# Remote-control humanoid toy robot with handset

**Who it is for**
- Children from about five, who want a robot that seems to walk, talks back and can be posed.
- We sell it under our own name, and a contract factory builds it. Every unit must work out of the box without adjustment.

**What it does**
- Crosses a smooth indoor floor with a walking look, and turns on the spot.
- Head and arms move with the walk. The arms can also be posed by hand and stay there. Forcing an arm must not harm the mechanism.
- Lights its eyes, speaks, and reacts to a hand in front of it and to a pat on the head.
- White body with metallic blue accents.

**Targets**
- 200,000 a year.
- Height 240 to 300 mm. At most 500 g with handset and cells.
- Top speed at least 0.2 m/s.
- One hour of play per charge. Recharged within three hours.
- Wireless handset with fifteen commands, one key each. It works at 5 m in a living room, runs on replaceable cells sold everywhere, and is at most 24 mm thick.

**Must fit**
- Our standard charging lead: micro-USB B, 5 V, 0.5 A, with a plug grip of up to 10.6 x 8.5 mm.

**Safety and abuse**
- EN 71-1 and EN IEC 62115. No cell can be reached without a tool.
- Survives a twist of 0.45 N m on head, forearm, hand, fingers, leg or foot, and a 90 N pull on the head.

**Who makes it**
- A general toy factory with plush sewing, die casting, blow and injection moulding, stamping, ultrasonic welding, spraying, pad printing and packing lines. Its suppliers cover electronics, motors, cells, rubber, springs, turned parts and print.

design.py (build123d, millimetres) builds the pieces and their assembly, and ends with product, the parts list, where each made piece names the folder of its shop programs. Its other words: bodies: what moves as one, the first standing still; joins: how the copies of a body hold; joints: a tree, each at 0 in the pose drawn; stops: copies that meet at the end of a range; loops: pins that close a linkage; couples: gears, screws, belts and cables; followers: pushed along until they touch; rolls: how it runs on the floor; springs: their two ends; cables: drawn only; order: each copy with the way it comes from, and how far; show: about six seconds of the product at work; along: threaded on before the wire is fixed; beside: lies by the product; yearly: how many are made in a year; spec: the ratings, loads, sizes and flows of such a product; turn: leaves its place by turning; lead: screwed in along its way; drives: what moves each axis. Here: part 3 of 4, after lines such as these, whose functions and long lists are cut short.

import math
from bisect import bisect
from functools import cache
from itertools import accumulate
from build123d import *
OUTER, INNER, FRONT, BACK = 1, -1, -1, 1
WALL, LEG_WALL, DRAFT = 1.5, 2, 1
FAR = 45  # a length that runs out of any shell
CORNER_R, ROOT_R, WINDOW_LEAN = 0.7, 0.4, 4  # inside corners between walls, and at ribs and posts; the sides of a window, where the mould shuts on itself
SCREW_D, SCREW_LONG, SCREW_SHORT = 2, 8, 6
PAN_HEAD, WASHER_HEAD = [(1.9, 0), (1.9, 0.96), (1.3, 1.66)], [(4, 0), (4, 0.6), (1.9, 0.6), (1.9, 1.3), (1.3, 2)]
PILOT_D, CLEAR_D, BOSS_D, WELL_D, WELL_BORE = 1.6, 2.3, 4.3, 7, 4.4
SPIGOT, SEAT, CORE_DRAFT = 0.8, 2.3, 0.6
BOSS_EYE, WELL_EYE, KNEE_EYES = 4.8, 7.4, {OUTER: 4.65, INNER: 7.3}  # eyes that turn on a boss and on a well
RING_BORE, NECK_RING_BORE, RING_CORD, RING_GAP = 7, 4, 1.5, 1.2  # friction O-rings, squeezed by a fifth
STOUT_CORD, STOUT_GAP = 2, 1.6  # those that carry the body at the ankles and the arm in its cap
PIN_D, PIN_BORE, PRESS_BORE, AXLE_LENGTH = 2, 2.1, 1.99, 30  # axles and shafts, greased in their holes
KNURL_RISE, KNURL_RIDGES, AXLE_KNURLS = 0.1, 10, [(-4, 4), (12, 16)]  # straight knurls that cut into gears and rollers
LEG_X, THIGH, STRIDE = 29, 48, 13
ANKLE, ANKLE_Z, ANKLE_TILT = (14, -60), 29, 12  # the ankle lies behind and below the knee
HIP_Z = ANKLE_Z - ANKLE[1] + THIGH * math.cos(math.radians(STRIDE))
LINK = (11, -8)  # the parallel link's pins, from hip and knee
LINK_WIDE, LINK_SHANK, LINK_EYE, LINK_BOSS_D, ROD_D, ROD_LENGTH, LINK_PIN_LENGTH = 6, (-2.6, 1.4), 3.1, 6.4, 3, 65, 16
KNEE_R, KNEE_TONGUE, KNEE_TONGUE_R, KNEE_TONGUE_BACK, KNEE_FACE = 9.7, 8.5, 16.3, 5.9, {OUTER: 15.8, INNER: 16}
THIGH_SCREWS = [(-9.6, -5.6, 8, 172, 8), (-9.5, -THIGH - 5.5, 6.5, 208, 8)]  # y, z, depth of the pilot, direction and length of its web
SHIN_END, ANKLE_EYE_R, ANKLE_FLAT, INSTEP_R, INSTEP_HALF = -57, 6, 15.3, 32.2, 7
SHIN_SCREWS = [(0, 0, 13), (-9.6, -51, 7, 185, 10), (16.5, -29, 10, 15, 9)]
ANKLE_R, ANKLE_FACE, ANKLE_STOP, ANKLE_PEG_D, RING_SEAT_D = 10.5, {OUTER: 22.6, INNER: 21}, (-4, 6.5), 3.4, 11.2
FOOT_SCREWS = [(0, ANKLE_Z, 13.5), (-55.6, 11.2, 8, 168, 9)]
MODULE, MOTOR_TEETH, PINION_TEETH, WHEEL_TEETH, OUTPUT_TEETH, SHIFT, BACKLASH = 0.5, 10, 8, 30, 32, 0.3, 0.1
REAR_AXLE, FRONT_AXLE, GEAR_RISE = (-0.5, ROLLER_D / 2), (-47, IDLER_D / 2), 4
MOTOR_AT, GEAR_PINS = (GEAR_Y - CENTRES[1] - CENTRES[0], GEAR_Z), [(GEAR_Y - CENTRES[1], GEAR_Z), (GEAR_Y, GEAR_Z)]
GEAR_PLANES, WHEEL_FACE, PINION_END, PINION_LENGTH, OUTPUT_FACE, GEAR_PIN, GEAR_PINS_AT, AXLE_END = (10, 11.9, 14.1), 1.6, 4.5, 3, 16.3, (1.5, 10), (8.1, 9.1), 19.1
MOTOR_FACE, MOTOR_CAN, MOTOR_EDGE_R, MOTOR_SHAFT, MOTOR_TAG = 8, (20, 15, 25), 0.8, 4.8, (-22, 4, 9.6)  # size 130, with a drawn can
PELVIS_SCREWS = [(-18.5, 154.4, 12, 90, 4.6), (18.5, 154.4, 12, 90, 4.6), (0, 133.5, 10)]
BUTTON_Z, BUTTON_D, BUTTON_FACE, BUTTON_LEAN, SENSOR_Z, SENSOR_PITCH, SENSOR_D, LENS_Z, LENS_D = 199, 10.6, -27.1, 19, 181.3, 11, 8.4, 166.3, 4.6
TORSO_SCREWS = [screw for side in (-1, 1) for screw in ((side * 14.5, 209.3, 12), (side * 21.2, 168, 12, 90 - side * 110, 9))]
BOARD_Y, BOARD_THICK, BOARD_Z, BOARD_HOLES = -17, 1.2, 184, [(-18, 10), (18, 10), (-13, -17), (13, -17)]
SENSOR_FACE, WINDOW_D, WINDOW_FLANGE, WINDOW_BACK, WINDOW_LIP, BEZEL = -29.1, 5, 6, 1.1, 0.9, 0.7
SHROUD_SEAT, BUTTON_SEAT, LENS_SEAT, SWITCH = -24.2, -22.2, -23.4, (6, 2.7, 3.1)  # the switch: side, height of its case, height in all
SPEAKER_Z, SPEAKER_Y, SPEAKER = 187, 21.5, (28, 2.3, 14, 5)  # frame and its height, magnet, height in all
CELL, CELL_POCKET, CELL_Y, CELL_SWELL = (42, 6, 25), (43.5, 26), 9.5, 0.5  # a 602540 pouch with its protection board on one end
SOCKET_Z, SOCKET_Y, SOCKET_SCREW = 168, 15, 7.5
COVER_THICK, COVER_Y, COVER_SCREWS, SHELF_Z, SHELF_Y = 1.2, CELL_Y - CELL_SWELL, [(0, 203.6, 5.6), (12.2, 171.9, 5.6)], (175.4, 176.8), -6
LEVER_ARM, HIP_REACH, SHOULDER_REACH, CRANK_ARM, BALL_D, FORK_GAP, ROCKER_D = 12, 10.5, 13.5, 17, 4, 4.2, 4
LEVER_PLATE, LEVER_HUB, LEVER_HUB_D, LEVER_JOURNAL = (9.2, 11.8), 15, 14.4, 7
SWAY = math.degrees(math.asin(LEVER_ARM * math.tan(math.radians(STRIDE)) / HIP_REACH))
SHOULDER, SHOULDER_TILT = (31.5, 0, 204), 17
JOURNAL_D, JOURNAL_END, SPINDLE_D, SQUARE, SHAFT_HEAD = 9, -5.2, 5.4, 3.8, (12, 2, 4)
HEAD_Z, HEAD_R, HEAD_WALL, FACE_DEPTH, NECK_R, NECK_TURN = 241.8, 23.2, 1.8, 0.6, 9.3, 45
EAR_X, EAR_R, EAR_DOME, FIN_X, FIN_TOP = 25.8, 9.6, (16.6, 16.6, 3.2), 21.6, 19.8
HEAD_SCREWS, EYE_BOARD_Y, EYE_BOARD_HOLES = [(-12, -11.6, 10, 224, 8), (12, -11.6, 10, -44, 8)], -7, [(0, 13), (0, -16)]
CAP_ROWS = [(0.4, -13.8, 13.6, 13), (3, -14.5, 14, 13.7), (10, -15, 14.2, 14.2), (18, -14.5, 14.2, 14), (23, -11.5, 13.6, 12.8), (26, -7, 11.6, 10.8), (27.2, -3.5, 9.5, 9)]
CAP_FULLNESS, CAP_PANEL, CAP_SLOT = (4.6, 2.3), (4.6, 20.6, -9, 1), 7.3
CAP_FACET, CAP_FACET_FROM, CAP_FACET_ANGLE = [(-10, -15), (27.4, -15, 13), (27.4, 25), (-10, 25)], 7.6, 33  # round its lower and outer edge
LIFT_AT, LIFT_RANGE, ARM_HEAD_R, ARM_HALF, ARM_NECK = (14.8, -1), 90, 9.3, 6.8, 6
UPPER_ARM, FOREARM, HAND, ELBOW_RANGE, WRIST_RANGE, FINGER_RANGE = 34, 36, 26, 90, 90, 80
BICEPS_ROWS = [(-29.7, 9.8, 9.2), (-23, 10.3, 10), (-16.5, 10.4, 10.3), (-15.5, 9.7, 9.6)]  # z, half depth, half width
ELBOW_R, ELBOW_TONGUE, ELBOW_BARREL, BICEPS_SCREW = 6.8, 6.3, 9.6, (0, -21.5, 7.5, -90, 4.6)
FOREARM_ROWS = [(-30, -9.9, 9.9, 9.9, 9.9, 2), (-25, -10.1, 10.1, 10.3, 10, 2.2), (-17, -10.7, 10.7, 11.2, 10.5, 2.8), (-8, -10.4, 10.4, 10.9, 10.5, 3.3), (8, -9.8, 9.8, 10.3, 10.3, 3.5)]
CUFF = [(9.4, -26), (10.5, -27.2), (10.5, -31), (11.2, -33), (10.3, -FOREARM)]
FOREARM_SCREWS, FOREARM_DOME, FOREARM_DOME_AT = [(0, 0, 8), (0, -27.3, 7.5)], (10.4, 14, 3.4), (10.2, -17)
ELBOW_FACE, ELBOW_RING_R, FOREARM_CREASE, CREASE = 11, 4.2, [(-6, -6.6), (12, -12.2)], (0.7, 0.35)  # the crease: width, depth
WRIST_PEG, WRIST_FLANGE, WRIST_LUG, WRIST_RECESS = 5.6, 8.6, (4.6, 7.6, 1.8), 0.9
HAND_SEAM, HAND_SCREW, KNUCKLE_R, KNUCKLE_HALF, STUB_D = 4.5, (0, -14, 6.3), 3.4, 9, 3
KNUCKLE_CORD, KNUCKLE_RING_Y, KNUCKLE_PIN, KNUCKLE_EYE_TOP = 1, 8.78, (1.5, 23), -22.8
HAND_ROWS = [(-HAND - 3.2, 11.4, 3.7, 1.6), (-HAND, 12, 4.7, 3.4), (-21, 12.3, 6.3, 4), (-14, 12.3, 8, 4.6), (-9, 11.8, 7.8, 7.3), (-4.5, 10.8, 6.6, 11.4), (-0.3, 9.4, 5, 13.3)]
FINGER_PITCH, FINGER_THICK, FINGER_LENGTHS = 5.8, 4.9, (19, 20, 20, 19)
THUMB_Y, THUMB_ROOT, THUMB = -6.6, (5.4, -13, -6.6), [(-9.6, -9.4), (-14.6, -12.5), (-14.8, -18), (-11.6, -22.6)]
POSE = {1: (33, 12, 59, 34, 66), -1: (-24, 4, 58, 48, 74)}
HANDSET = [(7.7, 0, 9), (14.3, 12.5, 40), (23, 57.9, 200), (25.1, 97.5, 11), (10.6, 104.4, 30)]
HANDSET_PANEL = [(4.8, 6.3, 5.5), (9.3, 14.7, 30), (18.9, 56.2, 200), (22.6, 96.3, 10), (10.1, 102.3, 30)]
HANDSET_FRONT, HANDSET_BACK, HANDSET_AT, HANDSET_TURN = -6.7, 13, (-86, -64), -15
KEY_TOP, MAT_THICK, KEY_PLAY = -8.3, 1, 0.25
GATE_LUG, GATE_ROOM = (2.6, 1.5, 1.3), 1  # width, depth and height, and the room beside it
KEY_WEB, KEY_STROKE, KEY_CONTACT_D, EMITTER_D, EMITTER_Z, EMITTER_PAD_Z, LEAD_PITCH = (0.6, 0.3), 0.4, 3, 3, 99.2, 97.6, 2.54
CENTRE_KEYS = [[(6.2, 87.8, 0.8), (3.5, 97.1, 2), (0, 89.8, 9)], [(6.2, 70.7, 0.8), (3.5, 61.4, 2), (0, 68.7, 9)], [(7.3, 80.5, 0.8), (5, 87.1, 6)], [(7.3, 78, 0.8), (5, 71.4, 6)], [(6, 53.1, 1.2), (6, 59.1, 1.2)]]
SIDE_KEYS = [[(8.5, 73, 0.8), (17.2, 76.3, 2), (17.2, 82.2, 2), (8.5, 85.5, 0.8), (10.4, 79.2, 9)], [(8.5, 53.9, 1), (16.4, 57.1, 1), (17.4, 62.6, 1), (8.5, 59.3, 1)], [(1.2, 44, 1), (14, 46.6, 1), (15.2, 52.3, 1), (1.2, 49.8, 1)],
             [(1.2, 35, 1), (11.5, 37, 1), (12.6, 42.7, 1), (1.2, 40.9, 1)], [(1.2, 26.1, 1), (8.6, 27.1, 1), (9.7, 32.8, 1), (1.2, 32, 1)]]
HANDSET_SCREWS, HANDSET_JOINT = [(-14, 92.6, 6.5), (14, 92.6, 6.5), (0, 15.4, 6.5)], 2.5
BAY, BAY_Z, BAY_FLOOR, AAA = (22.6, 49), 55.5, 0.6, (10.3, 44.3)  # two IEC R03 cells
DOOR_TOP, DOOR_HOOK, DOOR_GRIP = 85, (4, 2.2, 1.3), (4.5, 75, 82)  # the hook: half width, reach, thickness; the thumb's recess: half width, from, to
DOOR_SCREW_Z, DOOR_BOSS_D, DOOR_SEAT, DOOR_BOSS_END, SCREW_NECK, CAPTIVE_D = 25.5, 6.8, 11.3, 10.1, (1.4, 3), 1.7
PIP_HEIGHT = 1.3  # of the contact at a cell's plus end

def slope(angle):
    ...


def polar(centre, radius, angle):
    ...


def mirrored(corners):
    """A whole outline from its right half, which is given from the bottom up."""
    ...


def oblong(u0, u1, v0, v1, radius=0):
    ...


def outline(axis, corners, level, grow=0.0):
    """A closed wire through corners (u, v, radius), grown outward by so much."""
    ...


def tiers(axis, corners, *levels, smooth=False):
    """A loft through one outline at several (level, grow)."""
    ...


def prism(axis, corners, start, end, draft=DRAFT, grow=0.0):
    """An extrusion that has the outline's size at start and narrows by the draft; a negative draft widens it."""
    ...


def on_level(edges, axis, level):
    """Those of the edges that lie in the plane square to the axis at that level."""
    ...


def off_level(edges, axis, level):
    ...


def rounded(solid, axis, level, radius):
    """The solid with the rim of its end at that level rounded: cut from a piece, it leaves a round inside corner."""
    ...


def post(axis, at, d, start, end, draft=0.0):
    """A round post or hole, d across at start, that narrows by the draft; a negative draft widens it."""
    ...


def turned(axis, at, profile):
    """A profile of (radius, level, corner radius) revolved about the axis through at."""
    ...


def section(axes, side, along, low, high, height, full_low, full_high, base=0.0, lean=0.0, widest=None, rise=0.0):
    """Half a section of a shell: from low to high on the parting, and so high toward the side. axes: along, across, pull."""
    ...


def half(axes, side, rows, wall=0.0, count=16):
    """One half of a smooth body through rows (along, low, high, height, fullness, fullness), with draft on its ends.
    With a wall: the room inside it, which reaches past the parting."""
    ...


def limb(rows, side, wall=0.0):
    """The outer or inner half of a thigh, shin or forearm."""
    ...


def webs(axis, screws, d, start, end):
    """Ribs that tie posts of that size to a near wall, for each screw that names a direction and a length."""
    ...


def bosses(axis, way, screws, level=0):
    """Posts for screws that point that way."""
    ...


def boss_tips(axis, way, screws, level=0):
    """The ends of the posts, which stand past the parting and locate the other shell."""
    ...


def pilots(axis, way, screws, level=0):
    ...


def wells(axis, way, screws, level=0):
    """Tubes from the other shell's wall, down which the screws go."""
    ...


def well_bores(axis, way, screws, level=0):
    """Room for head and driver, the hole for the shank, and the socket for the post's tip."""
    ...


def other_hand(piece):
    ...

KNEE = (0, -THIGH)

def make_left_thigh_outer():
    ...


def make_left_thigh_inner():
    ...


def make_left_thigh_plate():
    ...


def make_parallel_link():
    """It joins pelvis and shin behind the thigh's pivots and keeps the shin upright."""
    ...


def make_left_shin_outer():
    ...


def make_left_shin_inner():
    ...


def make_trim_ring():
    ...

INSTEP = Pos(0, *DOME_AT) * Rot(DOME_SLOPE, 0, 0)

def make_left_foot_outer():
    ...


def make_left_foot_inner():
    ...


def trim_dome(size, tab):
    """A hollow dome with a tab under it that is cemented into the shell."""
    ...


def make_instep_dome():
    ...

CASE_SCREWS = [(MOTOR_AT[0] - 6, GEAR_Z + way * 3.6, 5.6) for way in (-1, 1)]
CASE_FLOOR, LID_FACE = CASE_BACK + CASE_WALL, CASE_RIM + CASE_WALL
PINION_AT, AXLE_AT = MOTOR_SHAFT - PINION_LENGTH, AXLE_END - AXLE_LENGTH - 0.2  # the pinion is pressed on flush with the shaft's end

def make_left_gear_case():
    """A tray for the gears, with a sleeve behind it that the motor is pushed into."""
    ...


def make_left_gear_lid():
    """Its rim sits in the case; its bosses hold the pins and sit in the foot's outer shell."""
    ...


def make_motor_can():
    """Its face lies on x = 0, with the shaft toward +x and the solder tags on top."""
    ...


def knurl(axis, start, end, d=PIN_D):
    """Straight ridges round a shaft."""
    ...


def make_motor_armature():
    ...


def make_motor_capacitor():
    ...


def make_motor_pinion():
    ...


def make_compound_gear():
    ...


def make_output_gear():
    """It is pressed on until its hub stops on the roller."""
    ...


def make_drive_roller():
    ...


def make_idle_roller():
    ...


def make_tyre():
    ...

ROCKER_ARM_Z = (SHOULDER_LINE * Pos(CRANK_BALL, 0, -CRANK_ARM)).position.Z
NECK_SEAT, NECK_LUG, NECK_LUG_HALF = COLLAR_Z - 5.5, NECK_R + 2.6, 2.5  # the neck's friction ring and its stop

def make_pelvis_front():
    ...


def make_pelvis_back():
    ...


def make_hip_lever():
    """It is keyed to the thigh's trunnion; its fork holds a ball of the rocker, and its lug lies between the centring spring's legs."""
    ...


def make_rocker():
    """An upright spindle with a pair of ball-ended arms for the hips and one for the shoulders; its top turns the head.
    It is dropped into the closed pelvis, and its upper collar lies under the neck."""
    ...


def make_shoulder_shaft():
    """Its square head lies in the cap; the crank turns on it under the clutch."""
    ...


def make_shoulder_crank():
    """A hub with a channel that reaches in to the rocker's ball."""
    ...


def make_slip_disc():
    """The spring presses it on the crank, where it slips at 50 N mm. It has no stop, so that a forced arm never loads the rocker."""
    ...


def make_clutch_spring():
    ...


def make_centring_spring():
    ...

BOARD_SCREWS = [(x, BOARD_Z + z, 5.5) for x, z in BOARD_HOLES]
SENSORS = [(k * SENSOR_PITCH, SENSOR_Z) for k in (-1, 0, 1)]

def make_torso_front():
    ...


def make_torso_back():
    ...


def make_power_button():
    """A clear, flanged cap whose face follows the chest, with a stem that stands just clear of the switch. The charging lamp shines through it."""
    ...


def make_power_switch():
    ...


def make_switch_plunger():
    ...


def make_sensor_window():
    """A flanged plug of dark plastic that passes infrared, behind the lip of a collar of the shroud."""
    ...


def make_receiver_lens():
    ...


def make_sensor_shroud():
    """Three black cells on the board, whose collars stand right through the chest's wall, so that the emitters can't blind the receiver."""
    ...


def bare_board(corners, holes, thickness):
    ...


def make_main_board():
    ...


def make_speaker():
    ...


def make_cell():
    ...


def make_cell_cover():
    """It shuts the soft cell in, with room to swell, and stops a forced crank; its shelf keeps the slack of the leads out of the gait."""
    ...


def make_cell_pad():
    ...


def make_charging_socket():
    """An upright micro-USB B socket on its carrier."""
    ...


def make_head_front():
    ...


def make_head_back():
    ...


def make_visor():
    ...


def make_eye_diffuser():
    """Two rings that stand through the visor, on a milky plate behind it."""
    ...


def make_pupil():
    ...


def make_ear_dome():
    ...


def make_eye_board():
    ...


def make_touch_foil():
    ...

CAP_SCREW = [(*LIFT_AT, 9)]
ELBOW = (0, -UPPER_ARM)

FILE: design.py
def cap_half(side, supports):
    """Half the shoulder cap: a raised panel outside, a slot for the arm, and a pocket for the shaft's square head."""
    rows = [(*row, *CAP_FULLNESS) for row in CAP_ROWS]
    (start, end, bottom, rise), (x, z), (size, near, far) = CAP_PANEL, LIFT_AT, SHAFT_HEAD
    neck, depth = ARM_NECK + 0.1, max(row[3] for row in CAP_ROWS)
    slot = [(x - neck, -20), (32, -20), (32, z + neck), (x + 8, z + neck), (x + 6, z + 8.5, 2), (x - neck, z + 6)]
    pocket = prism("y", oblong(-1, far + 1.3, -size / 2 - 1.3, size / 2 + 1.3), -side, side * 20, -CORE_DRAFT)
    facet = lambda wall: tiers("y", CAP_FACET, *((side * y, (CAP_FACET_FROM - y) * slope(CAP_FACET_ANGLE) - 1.2 * wall) for y in (-1, depth + 3)))
    with BuildPart() as panel:
        add(half("xzy", side, [(at, low - rise, high + rise, deep + rise, *CAP_FULLNESS) for at, low, high, deep in CAP_ROWS], count=12))
        add(tiers("y", oblong(start, end, bottom, 20, 5.5), (-side, 0.9), (side * (depth - 2), 0.6), (side * (depth + 2), -2.2)), mode=Mode.INTERSECT)
    with BuildPart() as room:
        add(half("xzy", side, rows, WALL, 12) & facet(WALL))
        add([*supports, pocket], mode=Mode.SUBTRACT)
        add(prism("y", oblong(near - 0.1, far + 0.1, -size / 2 - 0.12, size / 2 + 0.12), -side, side * (size / 2 + 0.05), CORE_DRAFT))
        add(prism("y", oblong(near + 0.1, far - 0.1, -4.4, 4.4), 0, side * 11.2, CORE_DRAFT))
    with BuildPart() as cap:
        add([half("xzy", side, rows, count=12) & facet(0), panel.part])
        add(room.part, mode=Mode.SUBTRACT)
        add([post("x", (0, 0), JOURNAL_D + 0.2, -1, near + 0.5), prism("y", slot, -side, side * CAP_SLOT, WINDOW_LEAN, 0.44) - supports], mode=Mode.SUBTRACT)
    return cap.part


@cache
def make_left_cap_front():
    with BuildPart() as cap:
        add(cap_half(FRONT, [*bosses("y", FRONT, CAP_SCREW), post("y", LIFT_AT, 7.4, -ARM_HALF - 0.04, -FAR, -CORE_DRAFT)]))
        add(boss_tips("y", FRONT, CAP_SCREW))
        add(pilots("y", FRONT, CAP_SCREW), mode=Mode.SUBTRACT)
    return cap.part


@cache
def make_left_cap_back():
    with BuildPart() as cap:
        add(cap_half(BACK, [*wells("y", FRONT, CAP_SCREW), post("y", LIFT_AT, RING_SEAT_D, ARM_HALF + STOUT_GAP, FAR, -CORE_DRAFT)]))
        add(well_bores("y", FRONT, CAP_SCREW), mode=Mode.SUBTRACT)
    return cap.part


def upper_arm_body(side, wall=0.0):
    """Half the upper arm: barrel, neck, biceps and elbow tongue, or with a wall the room in it."""
    base, r, e, z = -side * 0.5 * bool(wall), ARM_HEAD_R - wall, ELBOW_BARREL, -UPPER_ARM
    barrel = turned("y", (0, 0), [(0, wall - ARM_HALF - 0.08), (r, wall - ARM_HALF + 0.12, 1.5 - wall / 2), (r, ARM_HALF - wall - 0.12, 1.5 - wall / 2), (0, ARM_HALF - wall + 0.08)])
    tongue = [(-e, z + 10), (-e, z - 4, 6), (-5.6, z - 7.6, 4), (7.6, z - 7.6, 7.4), (7.6, z - 0.05), (e, z - 0.05), (e, z + 10)] if not wall else oblong(wall - e + 0.2, 7.6 - wall, z + wall - 7.6, z + 10, 5.9)
    lifts = (wall, 0, -wall / 2, -wall)
    rings = [section("zyx", side, level + lift, wall - depth, depth - wall, width - wall, 4, 4, base=-0.5 * bool(wall), lean=slope(0.7) * (1, 0, 0, -1)[k]) for k, ((level, depth, width), lift) in enumerate(zip(BICEPS_ROWS, lifts))]
    with BuildPart() as body:
        add(Solid.make_loft(rings, ruled=True))
        add(post("x", ELBOW, 2 * (ELBOW_R + 0.4 + wall), side * (ELBOW_TONGUE - 0.4 - wall), side * 15, -DRAFT), mode=Mode.SUBTRACT)
        add([barrel & prism("x", oblong(-15, 15, -15, 15), base, side * 15, 0), prism("x", oblong(0.5 - ARM_HALF, ARM_HALF - 0.5, -19, -3), base, side * (ARM_NECK - wall), DRAFT, -wall)])
        add(prism("x", tongue, base, side * (ELBOW_TONGUE - wall), CORE_DRAFT))
    return body.part


def upper_arm_half(side, supports):
    with BuildPart() as room:
        add(upper_arm_body(side, WALL))
        add(supports, mode=Mode.SUBTRACT)
    with BuildPart() as arm:
        add(upper_arm_body(side))
        add(room.part, mode=Mode.SUBTRACT)
        add([post("y", (0, 0), BOSS_EYE, 0, -10), post("y", (0, 0), WELL_EYE, 0, 10), post("x", ELBOW, BOSS_EYE if side == OUTER else WELL_EYE, side, side * 10)], mode=Mode.SUBTRACT)
    return arm.part


@cache
def make_left_upper_arm_outer():
    with BuildPart() as arm:
        add(upper_arm_half(OUTER, bosses("x", OUTER, [BICEPS_SCREW])))
        add(boss_tips("x", OUTER, [BICEPS_SCREW]))
        add(pilots("x", OUTER, [BICEPS_SCREW]), mode=Mode.SUBTRACT)
    return arm.part


@cache
def make_left_upper_arm_inner():
    with BuildPart() as arm:
        add(upper_arm_half(INNER, wells("x", OUTER, [BICEPS_SCREW])))
        add(well_bores("x", OUTER, [BICEPS_SCREW]), mode=Mode.SUBTRACT)
    return arm.part


WRIST_WALL = -FOREARM + WRIST_RECESS + WALL  # the inside of the forearm's end


def forearm_half(side, supports):
    """The shell of half the forearm round these posts: a cheek for the elbow, a cuff, and the wrist's bearing."""
    keep, lining, recess = prism("x", oblong(-20, 20, -50, 20), 0, side * 20, 0), CUFF[1][0] - 1.8, RING_BORE / 2 + RING_CORD + 0.2
    above = [(-20, -ELBOW_BARREL - 0.7), (-4.2, -ELBOW_BARREL - 0.7, 2.5), (-4.2, -3), (3, -0.1), (20, -0.1), (20, 20), (-20, 20)]
    stop = prism("x", oblong(WRIST_LUG[0] / 2 + 0.1, WRIST_LUG[0] / 2 + 2.3, WRIST_WALL - 0.5, WRIST_WALL + WRIST_LUG[2] + 0.3), side * (WRIST_FLANGE / 2 + 0.4), side * 15, -CORE_DRAFT)  # it ends the wrist's turn
    with BuildPart() as room:
        add([limb(FOREARM_ROWS, side, WALL), turned("z", (0, 0), [(0, WRIST_WALL - 0.06), (lining, WRIST_WALL + 0.12), (lining, CUFF[1][1] - 0.5), (0, CUFF[1][1] - 0.3)])])
        add(prism("x", oblong(-20, 20, -ELBOW_R - 0.4, 20), -side, side * 20, -DRAFT), mode=Mode.SUBTRACT)
        add(post("x", (0, 0), 2 * ELBOW_R - 2.8, side * ELBOW_TONGUE, 9.4 if side == OUTER else -ELBOW_TONGUE - RING_GAP, DRAFT))
        add(prism("x", [(-12, -ELBOW_BARREL - 0.9), (8, -ELBOW_BARREL - 0.9, 3), (8, 12), (-12, 12)], -side, side * (ELBOW_TONGUE + 0.3), CORE_DRAFT))
        add([*supports, stop], mode=Mode.SUBTRACT)
    with BuildPart() as forearm:
        add(limb(FOREARM_ROWS, side))
        add(prism("x", above, -side, side * 20, -DRAFT), mode=Mode.SUBTRACT)
        add(post("x", (0, 0), 11, 0, side * 7))
        add([turned("x", (0, 0), [(0, side * 6), (ELBOW_R, side * 6), (ELBOW_R - 0.1, side * (ELBOW_FACE - 0.1), 1), (0, side * ELBOW_FACE)]), turned("z", (0, 0), [(0, CUFF[0][1]), *CUFF, (0, -FOREARM - 0.3)]) & keep])
        add([room.part, post("z", (0, 0), WRIST_PEG + 0.25, -FOREARM - 1, WRIST_WALL + 0.5), turned("z", (0, 0), [(0, -FOREARM - 1), (recess, -FOREARM - 1), (recess, WRIST_RECESS - FOREARM - 0.02), (0, WRIST_RECESS - FOREARM + 0.08)])], mode=Mode.SUBTRACT)
    return forearm.part


@cache
def make_left_forearm_outer():
    (x, z), (wide, deep) = FOREARM_DOME_AT, CREASE
    pad = prism("x", oblong(-6.2, 6.2, z - 8, z + 8, 6), x - 1.3, 20, -DRAFT)
    with BuildPart() as forearm:
        add(forearm_half(OUTER, [*bosses("x", OUTER, FOREARM_SCREWS), post("x", (0, 0), 7.4, ELBOW_TONGUE, 20, -CORE_DRAFT), pad]))
        add(boss_tips("x", OUTER, FOREARM_SCREWS))
        with BuildSketch(Plane.YZ.offset(x)):
            with Locations((0, z)):
                Ellipse(FOREARM_DOME[0] / 2 + 0.05, FOREARM_DOME[1] / 2 + 0.05)
        extrude(amount=3, mode=Mode.SUBTRACT)
        add([*pilots("x", OUTER, FOREARM_SCREWS), prism("x", oblong(-1.05, 1.05, z - 2.55, z + 2.55), 5, 15, 0)], mode=Mode.SUBTRACT)
        # the ring in the elbow's disc, and the crease that slants across the forearm under it
        add(turned("x", (0, 0), [(ELBOW_RING_R - wide, ELBOW_FACE + 0.2), (ELBOW_RING_R, ELBOW_FACE - deep - 0.1), (ELBOW_RING_R + wide, ELBOW_FACE + 0.2)]), mode=Mode.SUBTRACT)
        with BuildPart(mode=Mode.SUBTRACT):
            add(prism("x", [*((y, level - wide / 2) for y, level in FOREARM_CREASE), *((y, level + wide / 2) for y, level in FOREARM_CREASE[::-1])], 4, 12, -DRAFT))
            add(limb(FOREARM_ROWS, OUTER, deep), mode=Mode.SUBTRACT)
    return forearm.part


@cache
def make_left_forearm_inner():
    with BuildPart() as forearm:
        add(forearm_half(INNER, wells("x", OUTER, FOREARM_SCREWS)))
        add(well_bores("x", OUTER, FOREARM_SCREWS), mode=Mode.SUBTRACT)
    return forearm.part


def make_forearm_dome():
    return trim_dome(FOREARM_DOME, (2, 5))


KNUCKLE = (0, -HAND)


def hand_body(side, wall=0.0, count=16):
    return half("zyx", side, [(z, -breadth, breadth, back if side == OUTER else palm, *[min(2.2 - z / 5, 4.5)] * 2) for z, breadth, back, palm in HAND_ROWS], wall, count)


def hand_half(side, supports):
    """The back of the hand or the palm, drawn on their seam, with the cheeks between which the fingers turn."""
    gap, flank = KNUCKLE_HALF + 0.15, FINGER_THICK / 2 - 0.08
    curled = polar(KNUCKLE, flank, 180 - FINGER_RANGE)
    swept = [(flank, -40), (flank, -HAND), curled, polar(curled, 12, 270 - FINGER_RANGE), (-12, -40)]
    lugs = [prism("x", oblong(way * (gap + 0.05), way * 15, -40, -HAND + 5), -side, side * 15, -CORE_DRAFT) for way in (-1, 1)]
    with BuildPart() as room:
        add(hand_body(side, 1.4, 20))
        add([*supports, *lugs], mode=Mode.SUBTRACT)
    with BuildPart() as hand:
        add(hand_body(side))
        add(room.part, mode=Mode.SUBTRACT)
        add([prism("y", swept, -gap, gap, 0), post("y", KNUCKLE, FINGER_THICK + 0.5, -gap, gap)], mode=Mode.SUBTRACT)  # its sides end the fingers' travel
    return hand.part


def eye_corner(way, start, grow=0.0):
    """The corner of the palm that the back of the hand takes over, so that its eyes close round the knuckle pin."""
    return prism("x", oblong(way * (KNUCKLE_HALF + 0.23), way * 15, -40, KNUCKLE_EYE_TOP), start, -10, CORE_DRAFT, grow)


@cache
def hand_back_body():
    rib = prism("x", oblong(-15, 15, HAND_SCREW[1] - 0.6, HAND_SCREW[1] + 0.6), 0.4, 15, -CORE_DRAFT)  # it braces the post against a twist
    bar = prism("x", oblong(-15, 15, -40, 1.5 - HAND), 0.4, 15, -CORE_DRAFT)  # it backs the lip on which straight fingers stop
    with BuildPart() as hand:
        add(hand_half(OUTER, [*bosses("x", OUTER, [HAND_SCREW]), rib, bar]))
        add([*boss_tips("x", OUTER, [HAND_SCREW]), *((Pos(0.2, -way * 0.15, 0.1) * hand_body(INNER)) & eye_corner(way, 0.1) for way in (-1, 1))])
        add(pilots("x", OUTER, [HAND_SCREW]), mode=Mode.SUBTRACT)
        with BuildPart(mode=Mode.SUBTRACT):  # the crease across the back
            add(tiers("x", oblong(-20, 20, -18.4, -17.6), (-1, 0), (12, 0.3)))
            add(hand_body(OUTER, 0.45, 14), mode=Mode.SUBTRACT)
    return hand.part


def knuckle_bores(at, d, start):
    """The way for the knuckle pin from each side to so far from the middle, with a lead-in."""
    mouth = KNUCKLE_HALF + 2.5 if start else KNUCKLE_HALF - 0.2
    return [turned("y", at, [(r, way * y) for r, y in ((0, start), (d / 2, start), (d / 2, mouth), (d / 2 + 0.25, mouth + 0.5), (d / 2 + 0.25, 14), (0, 14))]) for way in (-1, 1)]


EYE_BORES, BARREL_BORES = (KNUCKLE, KNUCKLE_PIN[0], KNUCKLE_HALF - 0.5), ((0, 0), KNUCKLE_PIN[0] + 0.1, 0)


@cache
def make_hand_back():
    with BuildPart() as hand:
        add(hand_back_body())
        add(knuckle_bores(*EYE_BORES), mode=Mode.SUBTRACT)
    return hand.part


@cache
def make_left_palm():
    inside, (broad, low, high), (wide, reach, thick) = WRIST_WALL + FOREARM, THUMB_ROOT, WRIST_LUG
    peg = [(0, -1), (WRIST_PEG / 2, -1), (WRIST_PEG / 2, inside), (WRIST_FLANGE / 2, inside + 0.03), (WRIST_FLANGE / 2, inside + thick + 0.2), (0, inside + thick + 0.3)]
    with BuildPart() as palm:
        add(hand_half(INNER, wells("x", OUTER, [HAND_SCREW])))
        # the wrist's flanged peg with the lug that ends its turn
        add([turned("z", (-HAND_SEAM, 0), peg), tiers("x", oblong(-reach, -2, inside + 0.1, inside + 0.1 + thick), *((way * wide / 2 - HAND_SEAM, -abs(way) * wide / 2 * slope(DRAFT)) for way in (-1, 0, 1)))])
        add([*well_bores("x", OUTER, [HAND_SCREW]), prism("x", oblong(THUMB_Y - broad / 2, THUMB_Y + broad / 2, low, high), -2, -20, -CORE_DRAFT, 0.07)], mode=Mode.SUBTRACT)
        add([eye_corner(way, 1, 0.2) for way in (-1, 1)], mode=Mode.SUBTRACT)
    return palm.part


def phalanx(length, breadth, thick):
    """A rounded joint of a finger, hanging from the origin."""
    block = Solid.make_box(thick, breadth, length, Plane((-thick / 2, -breadth / 2, -length)))
    return block.fillet(min(1.7, breadth / 2 - 0.2), block.edges())

@cache
def fingers_body():
    """Four fingers in one block, with a barrel for the knuckle and a stub for its friction ring."""
    with BuildPart() as fingers:
        add(post("y", (0, 0), FINGER_THICK + 0.1, -KNUCKLE_HALF - 0.13, KNUCKLE_HALF))
        add(tiers("x", oblong(-KNUCKLE_HALF + 0.2, KNUCKLE_HALF - 0.2, 0.9 - min(FINGER_LENGTHS), 0), (-1.4, -0.1), (0, 0), (1.4, -0.1)))
        for k, length in enumerate(FINGER_LENGTHS):
            joint, y = (length - KNUCKLE_R) / 3, (k - 1.5) * FINGER_PITCH
            add([Pos(0, y, -KNUCKLE_R - 0.4 - j * joint) * phalanx(joint + 2.6 * (j < 2) - 0.4, FINGER_PITCH - 0.1 - 0.1 * j, FINGER_THICK - 0.1 - 0.15 * j) for j in range(3)])
            inner, outer = max(y - FINGER_PITCH / 2 + 0.15, 0.1 - KNUCKLE_HALF), min(y + FINGER_PITCH / 2 - 0.15, KNUCKLE_HALF - 0.1)
            add(Pos(0, (inner + outer) / 2, 1) * phalanx(KNUCKLE_R + 4, outer - inner, FINGER_THICK - 0.2))
        add(prism("x", oblong(KNUCKLE_RING_Y - 0.4 * KNUCKLE_CORD, 12, -FINGER_THICK / 2 - 0.4, 5), -5, 5, 0), mode=Mode.SUBTRACT)  # room for the friction ring
        add(post("y", (0, 0), STUB_D, 0, KNUCKLE_HALF))
    return fingers.part


@cache
def make_fingers():
    with BuildPart() as fingers:
        add(fingers_body())
        add(knuckle_bores(*BARREL_BORES), mode=Mode.SUBTRACT)
    return fingers.part


def make_thumb():
    broad, low, high = THUMB_ROOT
    with BuildPart() as thumb:
        for k, ((x0, z0), (x1, z1)) in enumerate(zip(THUMB, THUMB[1:])):
            add(Pos(x0, 0, z0) * Rot(0, math.degrees(math.atan2(x0 - x1, z0 - z1)), 0) * Pos(0, 0, 1.8) * phalanx(math.hypot(x1 - x0, z1 - z0) + 3.8, broad - 0.2 - 0.15 * k, 5.4 - 0.2 * k))
        add(tiers("y", [(-3.4, low), (-3.4, high), (THUMB[0][0] - 2, high, 2), (THUMB[0][0] - 2, low, 2)], (-broad / 2, -0.05), (0, 0), (broad / 2, -0.05)))  # its root is cemented into the palm
    return thumb.part


# ---------------------------------------------------------------- the right side


def make_right_thigh_outer():
    return other_hand(make_left_thigh_outer())


def make_right_thigh_inner():
    return other_hand(make_left_thigh_inner())


def make_right_thigh_plate():
    return other_hand(make_left_thigh_plate())


def make_right_shin_outer():
    return other_hand(make_left_shin_outer())


def make_right_shin_inner():
    return other_hand(make_left_shin_inner())


def make_right_foot_outer():
    return other_hand(make_left_foot_outer())


def make_right_foot_inner():
    return other_hand(make_left_foot_inner())


def make_right_gear_case():
    return other_hand(make_left_gear_case())


def make_right_gear_lid():
    return other_hand(make_left_gear_lid())


def make_right_cap_front():
    return other_hand(make_left_cap_front())


def make_right_cap_back():
    return other_hand(make_left_cap_back())


def make_right_upper_arm_outer():
    return other_hand(make_left_upper_arm_outer())


def make_right_upper_arm_inner():
    return other_hand(make_left_upper_arm_inner())


def make_right_forearm_outer():
    return other_hand(make_left_forearm_outer())


def make_right_forearm_inner():
    return other_hand(make_left_forearm_inner())


def make_right_palm():
    return other_hand(make_left_palm())


# ---------------------------------------------------------------- handset

PANEL_BACK = HANDSET_FRONT + WALL
HANDSET_BOARD_Y, LEDGE_Y = PANEL_BACK + MAT_THICK, PANEL_BACK + 1.4
KEYS = [*(mirrored(key[:2]) if len(key) == 2 else [*key[:2], *mirrored(key[1:2])[1:], (-key[0][0], *key[0][1:]), key[2]] for key in CENTRE_KEYS), *SIDE_KEYS, *([(-x, *rest) for x, *rest in key] for key in SIDE_KEYS)]
DOOR_Y = HANDSET_BACK - WALL
DOOR = mirrored([(4.5, DOOR_SCREW_Z - 4.4, 3), (BAY[0] / 2 + 1.2, BAY_Z - BAY[1] / 2 - 1.2, 2), (BAY[0] / 2 + 1.2, DOOR_TOP, 2)])
DOOR_PILOT = (0, DOOR_SCREW_Z, SCREW_LONG + 0.8 + DOOR_BOSS_END - DOOR_SEAT, 90, 4.6)
CELL_X, AAA_Y = 5.6, BAY_FLOOR + 5.3


def make_handset_front():
    """A rim with a rebate for the face panel."""
    rim, wide, foot = mirrored(HANDSET), GATE_LUG[0], HANDSET_PANEL[0][1]
    with BuildPart() as front:
        add(tiers("y", rim, (0, 0), (-3, -0.1), (-5, -0.6), (HANDSET_FRONT + 0.3, -1.3)))
        add([rounded(tiers("y", rim, (1, -WALL), (LEDGE_Y, -WALL - 0.3)), "y", LEDGE_Y, CORNER_R), prism("y", mirrored(HANDSET_PANEL), PANEL_BACK, -10, 0, 0.1), prism("y", mirrored(HANDSET_PANEL), 0, -6, 0, -0.55)], mode=Mode.SUBTRACT)
        add(post("z", (0, 0), EMITTER_D + 0.2, 100, 110), mode=Mode.SUBTRACT)  # the emitter looks out here
        add(prism("y", oblong(-wide / 2 - 0.6, wide / 2 + 0.6, foot - GATE_ROOM, foot + 3, 0.5), LEDGE_Y + 1, PANEL_BACK - 0.3), mode=Mode.SUBTRACT)  # room for the panel's lug and the gate's stub on it
    return front.part


def make_handset_panel():
    (wide, deep, high), foot = GATE_LUG, HANDSET_PANEL[0][1]
    with BuildPart() as panel:
        add(tiers("y", mirrored(HANDSET_PANEL), (PANEL_BACK, 0), (HANDSET_FRONT + 0.4, -0.03), (HANDSET_FRONT, -0.4)))
        add([*(post("y", at, BOSS_D, HANDSET_JOINT, PANEL_BACK - 0.5, -CORE_DRAFT) for at in HANDSET_SCREWS), *boss_tips("y", FRONT, HANDSET_SCREWS, HANDSET_JOINT)])
        add([*(prism("y", key, PANEL_BACK + 0.5, -10, 0, KEY_PLAY) for key in KEYS), *pilots("y", FRONT, HANDSET_SCREWS, HANDSET_JOINT)], mode=Mode.SUBTRACT)
        add(prism("y", oblong(-wide / 2, wide / 2, foot, foot + deep), PANEL_BACK, PANEL_BACK + high))  # a lug behind the face that takes the gate
    return panel.part


KEY_FIELD = mirrored([(9, 23.7, 1.5), (17.9, 57, 6), (19.7, 83.5, 4), (8.7, 90.2, 2), (5.8, 99.4, 2)])


def key_centres():
    return [(p.X, p.Y) for p in (Face(outline("z", key, 0)).center() for key in KEYS)]


def make_keypad():
    """Fifteen keys on thin webs in one mat; the boss under each is printed with carbon and sinks onto a pair of the board's pads."""
    roof = PANEL_BACK + KEY_WEB[1]
    with BuildPart() as keypad:
        add(prism("y", KEY_FIELD, HANDSET_BOARD_Y, PANEL_BACK, 0))
        add([tiers("y", key, (PANEL_BACK, 0), (KEY_TOP + 0.4, -0.05), (KEY_TOP, -0.45)) for key in KEYS])
        add([prism("y", key, HANDSET_BOARD_Y + 1, roof, 0, KEY_WEB[0]) for key in KEYS], mode=Mode.SUBTRACT)
        add([post("y", at, KEY_CONTACT_D, roof, HANDSET_BOARD_Y - KEY_STROKE) for at in key_centres()])
    return keypad.part


HANDSET_BOARD = mirrored([(8.7, 23, 1.5), (17.8, 56.6, 6), (20.4, 94.6, 5), (7.7, 99.6, 3)])
HANDSET_BOARD_HOLES = [(x, z, BOSS_D + 0.4) for x, z, _ in HANDSET_SCREWS[:2]]


def make_handset_board():
    return bare_board(HANDSET_BOARD, HANDSET_BOARD_HOLES, BOARD_THICK)


def make_handset_emitter():
    """A 3 mm lamp that looks up through the nose, with its leads bent onto the board."""
    board, pad = HANDSET_BOARD_Y + BOARD_THICK, EMITTER_PAD_Z - EMITTER_Z
    leg = [(0.25, 0.2), (0.25, pad - 0.25), (board, pad - 0.25), (board, pad + 0.25), (-0.25, pad + 0.25), (-0.25, 0.2)]
    with BuildPart() as emitter:
        add(turned("z", (0, 0), [(0, 0), (1.9, 0), (1.9, 1), (EMITTER_D / 2, 1), (EMITTER_D / 2, 5.2, 1.4), (0, 5.2)]))
        add([prism("x", leg, way * LEAD_PITCH / 2 - 0.25, way * LEAD_PITCH / 2 + 0.25, 0) for way in (-1, 1)])
    return emitter.part


def make_handset_back():
    """The back with its bay for two cells."""
    rim, (wide, long) = mirrored(HANDSET), BAY
    bay = (-wide / 2, wide / 2, BAY_Z - long / 2, BAY_Z + long / 2)
    board, foot, (hook, reach, thick) = HANDSET_BOARD_Y + BOARD_THICK, DOOR_BOSS_END - DOOR_PILOT[2] - 1.2, DOOR_HOOK
    with BuildPart() as cells:  # rounded but for the floor's two ends, where the contacts stand
        add(prism("y", oblong(*bay), BAY_FLOOR, 20, -DRAFT))
        fillet([edge for edge in off_level(cells.edges(), "y", 20) if abs((edge @ 0.5).X) > 1], CORNER_R)
    with BuildPart() as tub:  # the bay from within, with ribs that back the board under the keys
        add(rounded(prism("y", oblong(*bay, 1), BAY_FLOOR - 1.3, 20, -DRAFT, 1.3), "y", BAY_FLOOR - 1.3, WALL))
        add([prism("y", oblong(-8, 8, z - 0.5, z + 0.5), board, BAY_FLOOR - 1, -DRAFT) for z in (37, 50, 63, 76)])
        fillet([edge for edge in tub.edges(Select.NEW) if edge.length > 8], ROOT_R)
    with BuildPart() as room:
        add(tiers("y", rim, (-1, -WALL), (5.6, -WALL - 0.3), (9.2, -WALL - 1.6), (DOOR_Y, -WALL - 3.8)))
        add([prism("y", DOOR, DOOR_Y - 1.3, 20, 0, 1.2), *(post("y", at, WELL_D, HANDSET_JOINT, 20, -CORE_DRAFT) for at in HANDSET_SCREWS)], mode=Mode.SUBTRACT)
        fillet([edge for edge in room.edges(Select.NEW) if (edge @ 0.5).Y > DOOR_Y - 0.01], ROOT_R)
        add(tub.part, mode=Mode.SUBTRACT)
        fillet(on_level(room.edges(Select.NEW), "y", DOOR_Y - 1.3), ROOT_R)
        add(post("y", DOOR_PILOT, DOOR_BOSS_D + 2.7, DOOR_BOSS_END - 1.3, 20, -CORE_DRAFT), mode=Mode.SUBTRACT)
        add([post("y", DOOR_PILOT, BOSS_D, foot, 20, -CORE_DRAFT), *webs("y", [DOOR_PILOT], 2, foot + 0.2, 20)], mode=Mode.SUBTRACT)
        # a rib under the emitter's flange, braced to the nose, takes a push on the lens
        add([prism("y", oblong(-2.6, 2.6, EMITTER_Z - 1.2, EMITTER_Z - 0.02), 0.4, 20, -CORE_DRAFT), prism("y", oblong(-0.6, 0.6, EMITTER_Z - 0.5, 110), 2.1, 20, -CORE_DRAFT)], mode=Mode.SUBTRACT)
    with BuildPart() as back:
        add(tiers("y", rim, (0, 0), (6, -0.2), (10.2, -1.8), (HANDSET_BACK, -4.6)))
        add(room.part, mode=Mode.SUBTRACT)
        # the bay's floor, and posts that back the board
        add(split(tub.part, Plane.XZ, mode=Mode.PRIVATE))
        add([post("y", (x, 88.5), 2.6, board, HANDSET_BACK - 1, -CORE_DRAFT) for x in (-9, 9)])
        add([cells.part, prism("y", DOOR, DOOR_Y, 20, 0, 0.15), post("z", (0, 0), EMITTER_D + 0.2, 100, 110)], mode=Mode.SUBTRACT)
        # room for the door's boss, and for its hook under the skin
        add([post("y", DOOR_PILOT, DOOR_BOSS_D + 0.4, DOOR_BOSS_END, 20), prism("y", oblong(-hook - 0.3, hook + 0.3, DOOR_TOP - 3.2, DOOR_TOP + reach + 0.6), DOOR_Y + 0.1, DOOR_Y - thick - 1, -3)], mode=Mode.SUBTRACT)
        # ribs behind which the contacts stand, and slots for their tags
        add([prism("y", oblong(x - w, x + w, BAY_Z + way * (long / 2 - 1.9), BAY_Z + way * (long / 2 - 1)), BAY_FLOOR - 0.5, BAY_FLOOR + 3, 0) for way in (-1, 1) for x, w in ((-10.4, 1.2), (0, 1.6), (10.4, 1.2))])
        add([prism("y", oblong(x - 1.5, x + 1.5, BAY_Z + long / 2 - 1.2, BAY_Z + long / 2 - 0.05), -2, 2, 0) for x in (-CELL_X, CELL_X)], mode=Mode.SUBTRACT)
        add([*well_bores("y", FRONT, HANDSET_SCREWS, HANDSET_JOINT), *pilots("y", FRONT, [DOOR_PILOT], DOOR_BOSS_END)], mode=Mode.SUBTRACT)
        add(prism("y", oblong(-BAY[0] / 2 - 2.2, -BAY[0] / 2, BAY_Z - 4, BAY_Z + 4, 0.6), DOOR_Y, 20, 0), mode=Mode.SUBTRACT)  # a notch for a fingernail
    return back.part


def make_handset_door():
    """It hooks under the back at the top. Its one screw lies sunk, and stays in it by its neck, as EN IEC 62115 asks."""
    (hook, reach, thick), (grip, low, high) = DOOR_HOOK, DOOR_GRIP
    with BuildPart() as door:
        add([prism("y", DOOR, DOOR_Y, HANDSET_BACK, 0), post("y", DOOR_PILOT, DOOR_BOSS_D, DOOR_Y, DOOR_BOSS_END, DRAFT)])
        add(prism("x", [(DOOR_Y, DOOR_TOP - 2.8), (DOOR_Y, DOOR_TOP + reach), (DOOR_Y - thick + 0.5, DOOR_TOP + reach), (DOOR_Y - thick, DOOR_TOP + reach - 0.8), (DOOR_Y - thick, DOOR_TOP - 2)], -hook, hook, 0))
        add([post("y", DOOR_PILOT, CAPTIVE_D, 0, 20), post("y", DOOR_PILOT, WELL_BORE, DOOR_SEAT, 20, -DRAFT), prism("y", oblong(-grip, grip, low, high, 0.8), HANDSET_BACK - 0.5, HANDSET_BACK + 1, -20)], mode=Mode.SUBTRACT)
    return door.part


def contact(half_width, pips, springs, tag):
    """A battery contact on the bay's end wall at z = 0: a plate with turned edges, a pip for a plus end and a conical spring,
    6.5 long when free, for a minus end; the spring is drawn 0.3 into the cell."""
    reach, high, axis = BAY[1] - AAA[1] - PIP_HEIGHT + 0.3, DOOR_Y - BAY_FLOOR - 0.1, AAA_Y - BAY_FLOOR
    with BuildPart() as strip:
        add([prism("z", oblong(-half_width, half_width, 0, high), -0.05, -0.35, 0), *(prism("z", oblong(way * half_width, way * (half_width - 0.3), 0, high), -0.05, -0.95, 0) for way in (-1, 1))])
        add([*(turned("z", (x, axis), [(2.4, -0.3), (1.4, -PIP_HEIGHT), (0, -PIP_HEIGHT), (0, 0.3 - PIP_HEIGHT), (1.3, 0.3 - PIP_HEIGHT), (2, -0.3)]) for x in pips),
             *(turned("z", (x, axis), [(3.2, -0.3), (1.9, -reach), (1.4, -reach), (2.7, -0.3)]) for x in springs)])
        for x in pips:
            add(post("z", (x, axis), 3.8, 0, -0.4), mode=Mode.SUBTRACT)
        if tag:
            add(prism("z", oblong(-1, 1, -2.6, 1), -0.05, -0.35, 0))
    return strip.part


def make_plus_contact():
    return contact(4.8, [0], [], True)


def make_minus_contact():
    return contact(4.8, [], [0], True)


def make_bridge_contact():
    return contact(CELL_X + 4.8, [CELL_X], [-CELL_X], False)


# ---------------------------------------------------------------- standard parts


def tapping_screw(length, head, shank=((SCREW_D / 2, 0),)):
    """A thread-forming screw with a cross recess; shank and head: their profile from the thread up to the top."""
    top = head[-1][1]
    with BuildPart() as screw:
        add(turned("z", (0, 0), [(0, -length), (0.2, -length), (SCREW_D / 2, 1.6 - length), *shank, *head, (0, top)]))
        add([prism(axis, [(-1.1, top + 0.1), (-0.4, top - 0.9), (0.4, top - 0.9), (1.1, top + 0.1)], -0.2, 0.2, 0) for axis in "xy"], mode=Mode.SUBTRACT)
    return screw.part


def make_screw():
    return tapping_screw(SCREW_LONG, PAN_HEAD)


def make_short_screw():
    return tapping_screw(SCREW_SHORT, PAN_HEAD)


def make_door_screw():
    d, length = SCREW_NECK
    return tapping_screw(SCREW_LONG, PAN_HEAD, [(SCREW_D / 2, -length), (d / 2, -length), (d / 2, 0)])


def make_washer_screw():
    return tapping_screw(SCREW_SHORT, WASHER_HEAD)


def dowel(d, length, lead_in=0.2):
    with BuildPart() as pin:
        Cylinder(d / 2, length, align=(Align.CENTER, Align.CENTER, Align.MIN))
        chamfer(pin.edges().filter_by(GeomType.CIRCLE), lead_in)
    return pin.part


def make_idle_axle():
    return dowel(PIN_D, AXLE_LENGTH)


def make_drive_axle():
    with BuildPart() as axle:
        add([dowel(PIN_D, AXLE_LENGTH), *(knurl("z", start - AXLE_AT, end - AXLE_AT) for start, end in AXLE_KNURLS)])
    return axle.part


def make_gear_pin():
    return dowel(*GEAR_PIN)


def make_knuckle_pin():
    d, length = KNUCKLE_PIN
    with BuildPart() as pin:
        add([dowel(d, length), knurl("z", 0.3, 2.2, d)])
    return pin.part


def make_link_pin():
    return dowel(ROD_D, LINK_PIN_LENGTH, 0.3)


def make_link_rod():
    return dowel(ROD_D, ROD_LENGTH, 0.5)


def o_ring(bore, cord=RING_CORD):
    with BuildPart() as ring:
        Torus((bore + cord) / 2, cord / 2)
    return ring.part


def make_friction_ring():
    return o_ring(RING_BORE)


def make_stout_ring():
    return o_ring(RING_BORE, STOUT_CORD)


def make_neck_ring():
    return o_ring(NECK_RING_BORE)


def make_knuckle_ring():
    return o_ring(STUB_D, KNUCKLE_CORD)


def make_aaa_cell():
    d, length = AAA
    with BuildPart() as cell:
        add(turned("z", (0, 0), [(0, 0), (d / 2 - 0.4, 0), (d / 2, 0.5), (d / 2, length - 1.7), (d / 2 - 0.4, length - 1.2), (1.85, length - 1.2), (1.85, length), (0, length)]))
    return cell.part


# ---------------------------------------------------------------- where everything stands; side 1 is the left, -1 the right

SIDES = (1, -1)
TO_X, TO_FRONT, TO_BACK = Rot(0, 90, 0), Rot(90, 0, 0), Rot(-90, 0, 0)  # they turn z to +x, -y and +y
FACING = {1: Rot(0, 0, 0), -1: Rot(0, 0, 180)}  # a piece that both sides share


def across(side, x, y=0, z=0):
    return Pos(side * x, y, z)


THIGHS = {s: across(s, LEG_X, 0, HIP_Z) * Rot(s * STRIDE, 0, 0) for s in SIDES}
SHINS = {s: THIGHS[s] * Pos(0, *KNEE) * Rot(-s * STRIDE, 0, 0) for s in SIDES}
FEET = {s: SHINS[s] * Pos(0, ANKLE[0], ANKLE[1] - ANKLE_Z) for s in SIDES}
LINKS = {s: across(s, LEG_X, LINK[0], HIP_Z + LINK[1]) * Rot(s * STRIDE, 0, 0) for s in SIDES}
MOTORS = {s: FEET[s] * across(s, MOTOR_FACE, *MOTOR_AT) * FACING[s] for s in SIDES}
ROCKER = Rot(0, 0, -SWAY)
HEAD = Pos(0, 0, HEAD_Z)
AXES = {s: across(s, *SHOULDER) * Rot(0, -s * SHOULDER_TILT, 0) for s in SIDES}
CRANK_BALLS = {s: (ROCKER * across(s, SHOULDER_REACH, 0, ROCKER_ARM_Z)).position for s in SIDES}
CRANK_SWAY = math.degrees(math.atan2(-(p := (AXES[1].inverse() * Pos(CRANK_BALLS[1])).position).Y, -p.Z))
CRANKS = {s: AXES[s] * Rot(-s * CRANK_SWAY, 0, 0) for s in SIDES}
CAPS = {s: AXES[s] * Rot(-POSE[s][0], 0, 0) for s in SIDES}
UPPER_ARMS = {s: CAPS[s] * across(s, LIFT_AT[0], 0, LIFT_AT[1]) * Rot(0, -s * POSE[s][1], 0) for s in SIDES}
FOREARMS = {s: UPPER_ARMS[s] * Pos(0, *ELBOW) * Rot(-POSE[s][2], 0, 0) for s in SIDES}
WRISTS = {s: FOREARMS[s] * Pos(0, 0, -FOREARM) * Rot(0, 0, s * POSE[s][3]) for s in SIDES}
HANDS = {s: WRISTS[s] * across(s, HAND_SEAM) for s in SIDES}
KNUCKLES = {s: HANDS[s] * Pos(0, *KNUCKLE) * Rot(0, s * POSE[s][4], 0) for s in SIDES}
SHAFTS = {s: CAPS[s] * FACING[s] for s in SIDES}
REMOTE = Pos(*HANDSET_AT, 0) * Rot(0, 0, HANDSET_TURN)


def limb_screws(place, side, screws):
    """Screws that go into a limb from its inner side."""
    return [place * across(side, -SEAT, y, z) * Rot(0, -side * 90, 0) for y, z, *_ in screws]


def back_screws(place, screws, level=SEAT):
    """Screws that go in from behind."""
    return [place * Pos(x, level, z) * TO_BACK for x, z, *_ in screws]


def meshed(count, toward, driver, driver_turn):
    """The turn about x at which a gear with so many teeth meshes with a driver that lies toward that angle."""
    return toward - 180 / count + driver * (toward + 180 - driver_turn) / count


GEAR_TURNS = [meshed(WHEEL_TEETH, 180, MOTOR_TEETH, 0)]
GEAR_TURNS += [meshed(WHEEL_TEETH, 180, PINION_TEETH, GEAR_TURNS[0])]
GEAR_TURNS += [meshed(OUTPUT_TEETH, 180 - GEAR_RISE, PINION_TEETH, GEAR_TURNS[1])]

if __name__ == "__main__":
    screw, short_screw, gear_pin, ring, stout_ring = make_screw(), make_short_screw(), make_gear_pin(), make_friction_ring(), make_stout_ring()
    trim_ring, instep_dome, link, link_pin, lever = make_trim_ring(), make_instep_dome(), make_parallel_link(), make_link_pin(), make_hip_lever()
    can, armature, capacitor, drive_axle, idle_axle = make_motor_can(), make_motor_armature(), make_motor_capacitor(), make_drive_axle(), make_idle_axle()
    pinion, compound, output_gear, drive_roller, idle_roller, tyre = make_motor_pinion(), make_compound_gear(), make_output_gear(), make_drive_roller(), make_idle_roller(), make_tyre()
    shaft, crank, disc, clutch_spring, washer_screw = make_shoulder_shaft(), make_shoulder_crank(), make_slip_disc(), make_clutch_spring(), make_washer_screw()
    forearm_dome, hand_back, fingers, thumb, knuckle_ring, knuckle_pin = make_forearm_dome(), make_hand_back(), make_fingers(), make_thumb(), make_knuckle_ring(), make_knuckle_pin()
    window, pupil, ear_dome, aaa_cell = make_sensor_window(), make_pupil(), make_ear_dome(), make_aaa_cell()
    assembly = Compound(children=[
        Pos() * make_torso_front(),  # Torso front-1
        Pos() * make_torso_back(),  # Torso back-1
        Pos() * make_pelvis_front(),  # Pelvis front-1
        Pos() * make_pelvis_back(),  # Pelvis back-1
        *[place * screw for place in back_screws(Pos(), TORSO_SCREWS)],  # Torso screw
        *[place * screw for place in back_screws(Pos(), PELVIS_SCREWS)],  # Pelvis screw
        Pos(0, 0, BUTTON_Z) * make_power_button(),  # Power button-1
        Pos(0, BOARD_Y, BUTTON_Z) * TO_FRONT * make_power_switch(),  # Power switch-1
        Pos(0, BOARD_Y, BUTTON_Z) * TO_FRONT * make_switch_plunger(),  # Switch plunger-1
        *[Pos(x, SENSOR_FACE + WINDOW_LIP, z) * window for x, z in SENSORS],  # Sensor window
        Pos(0, LENS_SEAT + 1, LENS_Z) * make_receiver_lens(),  # Receiver lens-1
        Pos(0, BOARD_Y, SENSOR_Z) * make_sensor_shroud(),  # Sensor shroud-1
        Pos(0, BOARD_Y + BOARD_THICK, BOARD_Z) * TO_FRONT * make_main_board(),  # Main board-1
        *[place * short_screw for place in back_screws(Pos(), BOARD_SCREWS, BOARD_Y + BOARD_THICK)],  # Board screw
        Pos(0, SPEAKER_Y, SPEAKER_Z) * TO_FRONT * make_speaker(),  # Speaker-1
        Pos(0, (SPEAKER_Y - SPEAKER[3] + CELL_Y + CELL[1]) / 2, SPEAKER_Z) * make_cell_pad(),  # Cell pad-1
        Pos(0, CELL_Y + CELL[1] / 2, SPEAKER_Z) * make_cell(),  # Battery-1
        Pos() * make_cell_cover(),  # Cell cover-1
        *[Pos(x, COVER_Y - COVER_THICK, z) * TO_FRONT * short_screw for x, z, _ in COVER_SCREWS],  # Cover screw
        Pos(0, SOCKET_Y, SOCKET_Z) * make_charging_socket(),  # Charging socket-1
        *[across(s, SOCKET_SCREW, SOCKET_Y, SOCKET_Z) * TO_FRONT * short_screw for s in SIDES],  # Socket screw
        ROCKER * make_rocker(),  # Rocker-1
        Pos(-ROD_LENGTH / 2, LINK[0], HIP_Z + LINK[1]) * TO_X * make_link_rod(),  # Link rod-1
        Pos(0, 0, HIP_Z) * make_centring_spring(),  # Centring spring-1
        HEAD * make_head_front(),  # Head front-1
        HEAD * make_head_back(),  # Head back-1
        HEAD * make_visor(),  # Visor-1
        HEAD * make_eye_diffuser(),  # Eye diffuser-1
        *[HEAD * Rot(0, 90 - 90 * s, 0) * pupil for s in SIDES],  # Pupil
        *[HEAD * FACING[s] * Pos(EAR_X + 0.1, 0, 0) * TO_X * ear_dome for s in SIDES],  # Ear dome
        HEAD * Pos(0, EYE_BOARD_Y, 0) * TO_FRONT * make_eye_board(),  # Eye board-1
        *[place * short_screw for place in back_screws(HEAD, EYE_BOARD_HOLES, EYE_BOARD_Y)],  # Eye board screw
        HEAD * make_touch_foil(),  # Touch foil-1
        *[place * screw for place in back_screws(HEAD, HEAD_SCREWS)],  # Head screw
        Pos(0, 0, NECK_SEAT) * make_neck_ring(),  # Neck ring-1
        THIGHS[1] * make_left_thigh_outer(),  # Left thigh outer-1
        THIGHS[1] * make_left_thigh_inner(),  # Left thigh inner-1
        THIGHS[1] * make_left_thigh_plate(),  # Left thigh plate-1
        THIGHS[-1] * make_right_thigh_outer(),  # Right thigh outer-1
        THIGHS[-1] * make_right_thigh_inner(),  # Right thigh inner-1
        THIGHS[-1] * make_right_thigh_plate(),  # Right thigh plate-1
        *[place * screw for s in SIDES for place in limb_screws(THIGHS[s], s, THIGH_SCREWS)],  # Thigh screw
        *[THIGHS[s] * across(s, -LEG_X) * FACING[s] * lever for s in SIDES],  # Hip lever
        *[THIGHS[s] * FACING[s] * Pos(LEVER_PLATE[1] + WALL - LEG_X, 0, 0) * TO_X * screw for s in SIDES],  # Hip screw
        *[LINKS[s] * link for s in SIDES],  # Parallel link
        *[SHINS[s] * Pos(-LINK_PIN_LENGTH / 2, *LINK) * TO_X * link_pin for s in SIDES],  # Link pin
        SHINS[1] * make_left_shin_outer(),  # Left shin outer-1
        SHINS[1] * make_left_shin_inner(),  # Left shin inner-1
        SHINS[-1] * make_right_shin_outer(),  # Right shin outer-1
        SHINS[-1] * make_right_shin_inner(),  # Right shin inner-1
        *[place * screw for s in SIDES for place in limb_screws(SHINS[s], s, SHIN_SCREWS)],  # Shin screw
        *[SHINS[s] * FACING[s] * Pos(KNEE_FACE[OUTER], 0, 0) * trim_ring for s in SIDES],  # Knee trim ring
        FEET[1] * make_left_foot_outer(),  # Left foot outer-1
        FEET[1] * make_left_foot_inner(),  # Left foot inner-1
        FEET[-1] * make_right_foot_outer(),  # Right foot outer-1
        FEET[-1] * make_right_foot_inner(),  # Right foot inner-1
        *[place * screw for s in SIDES for place in limb_screws(FEET[s], s, FOOT_SCREWS)],  # Foot screw
        *[FEET[s] * FACING[s] * Pos(ANKLE_FACE[OUTER], 0, ANKLE_Z) * trim_ring for s in SIDES],  # Ankle trim ring
        *[FEET[s] * across(s, way * (ANKLE_FLAT + STOUT_GAP / 2), 0, ANKLE_Z) * TO_X * stout_ring for s in SIDES for way in (OUTER, INNER)],  # Ankle friction ring
        *[FEET[s] * INSTEP * instep_dome for s in SIDES],  # Instep dome
        FEET[1] * make_left_gear_case(),  # Left gear case-1
        FEET[1] * make_left_gear_lid(),  # Left gear lid-1
        FEET[-1] * make_right_gear_case(),  # Right gear case-1
        FEET[-1] * make_right_gear_lid(),  # Right gear lid-1
        *[FEET[s] * across(s, LID_FACE, y, z) * FACING[s] * TO_X * short_screw for s in SIDES for y, z, _ in CASE_SCREWS],  # Gear lid screw
        *[MOTORS[s] * can for s in SIDES],  # Motor
        *[MOTORS[s] * armature for s in SIDES],  # Motor armature
        *[MOTORS[s] * Pos(MOTOR_TAG[0], 0, MOTOR_TAG[2]) * capacitor for s in SIDES],  # Motor capacitor
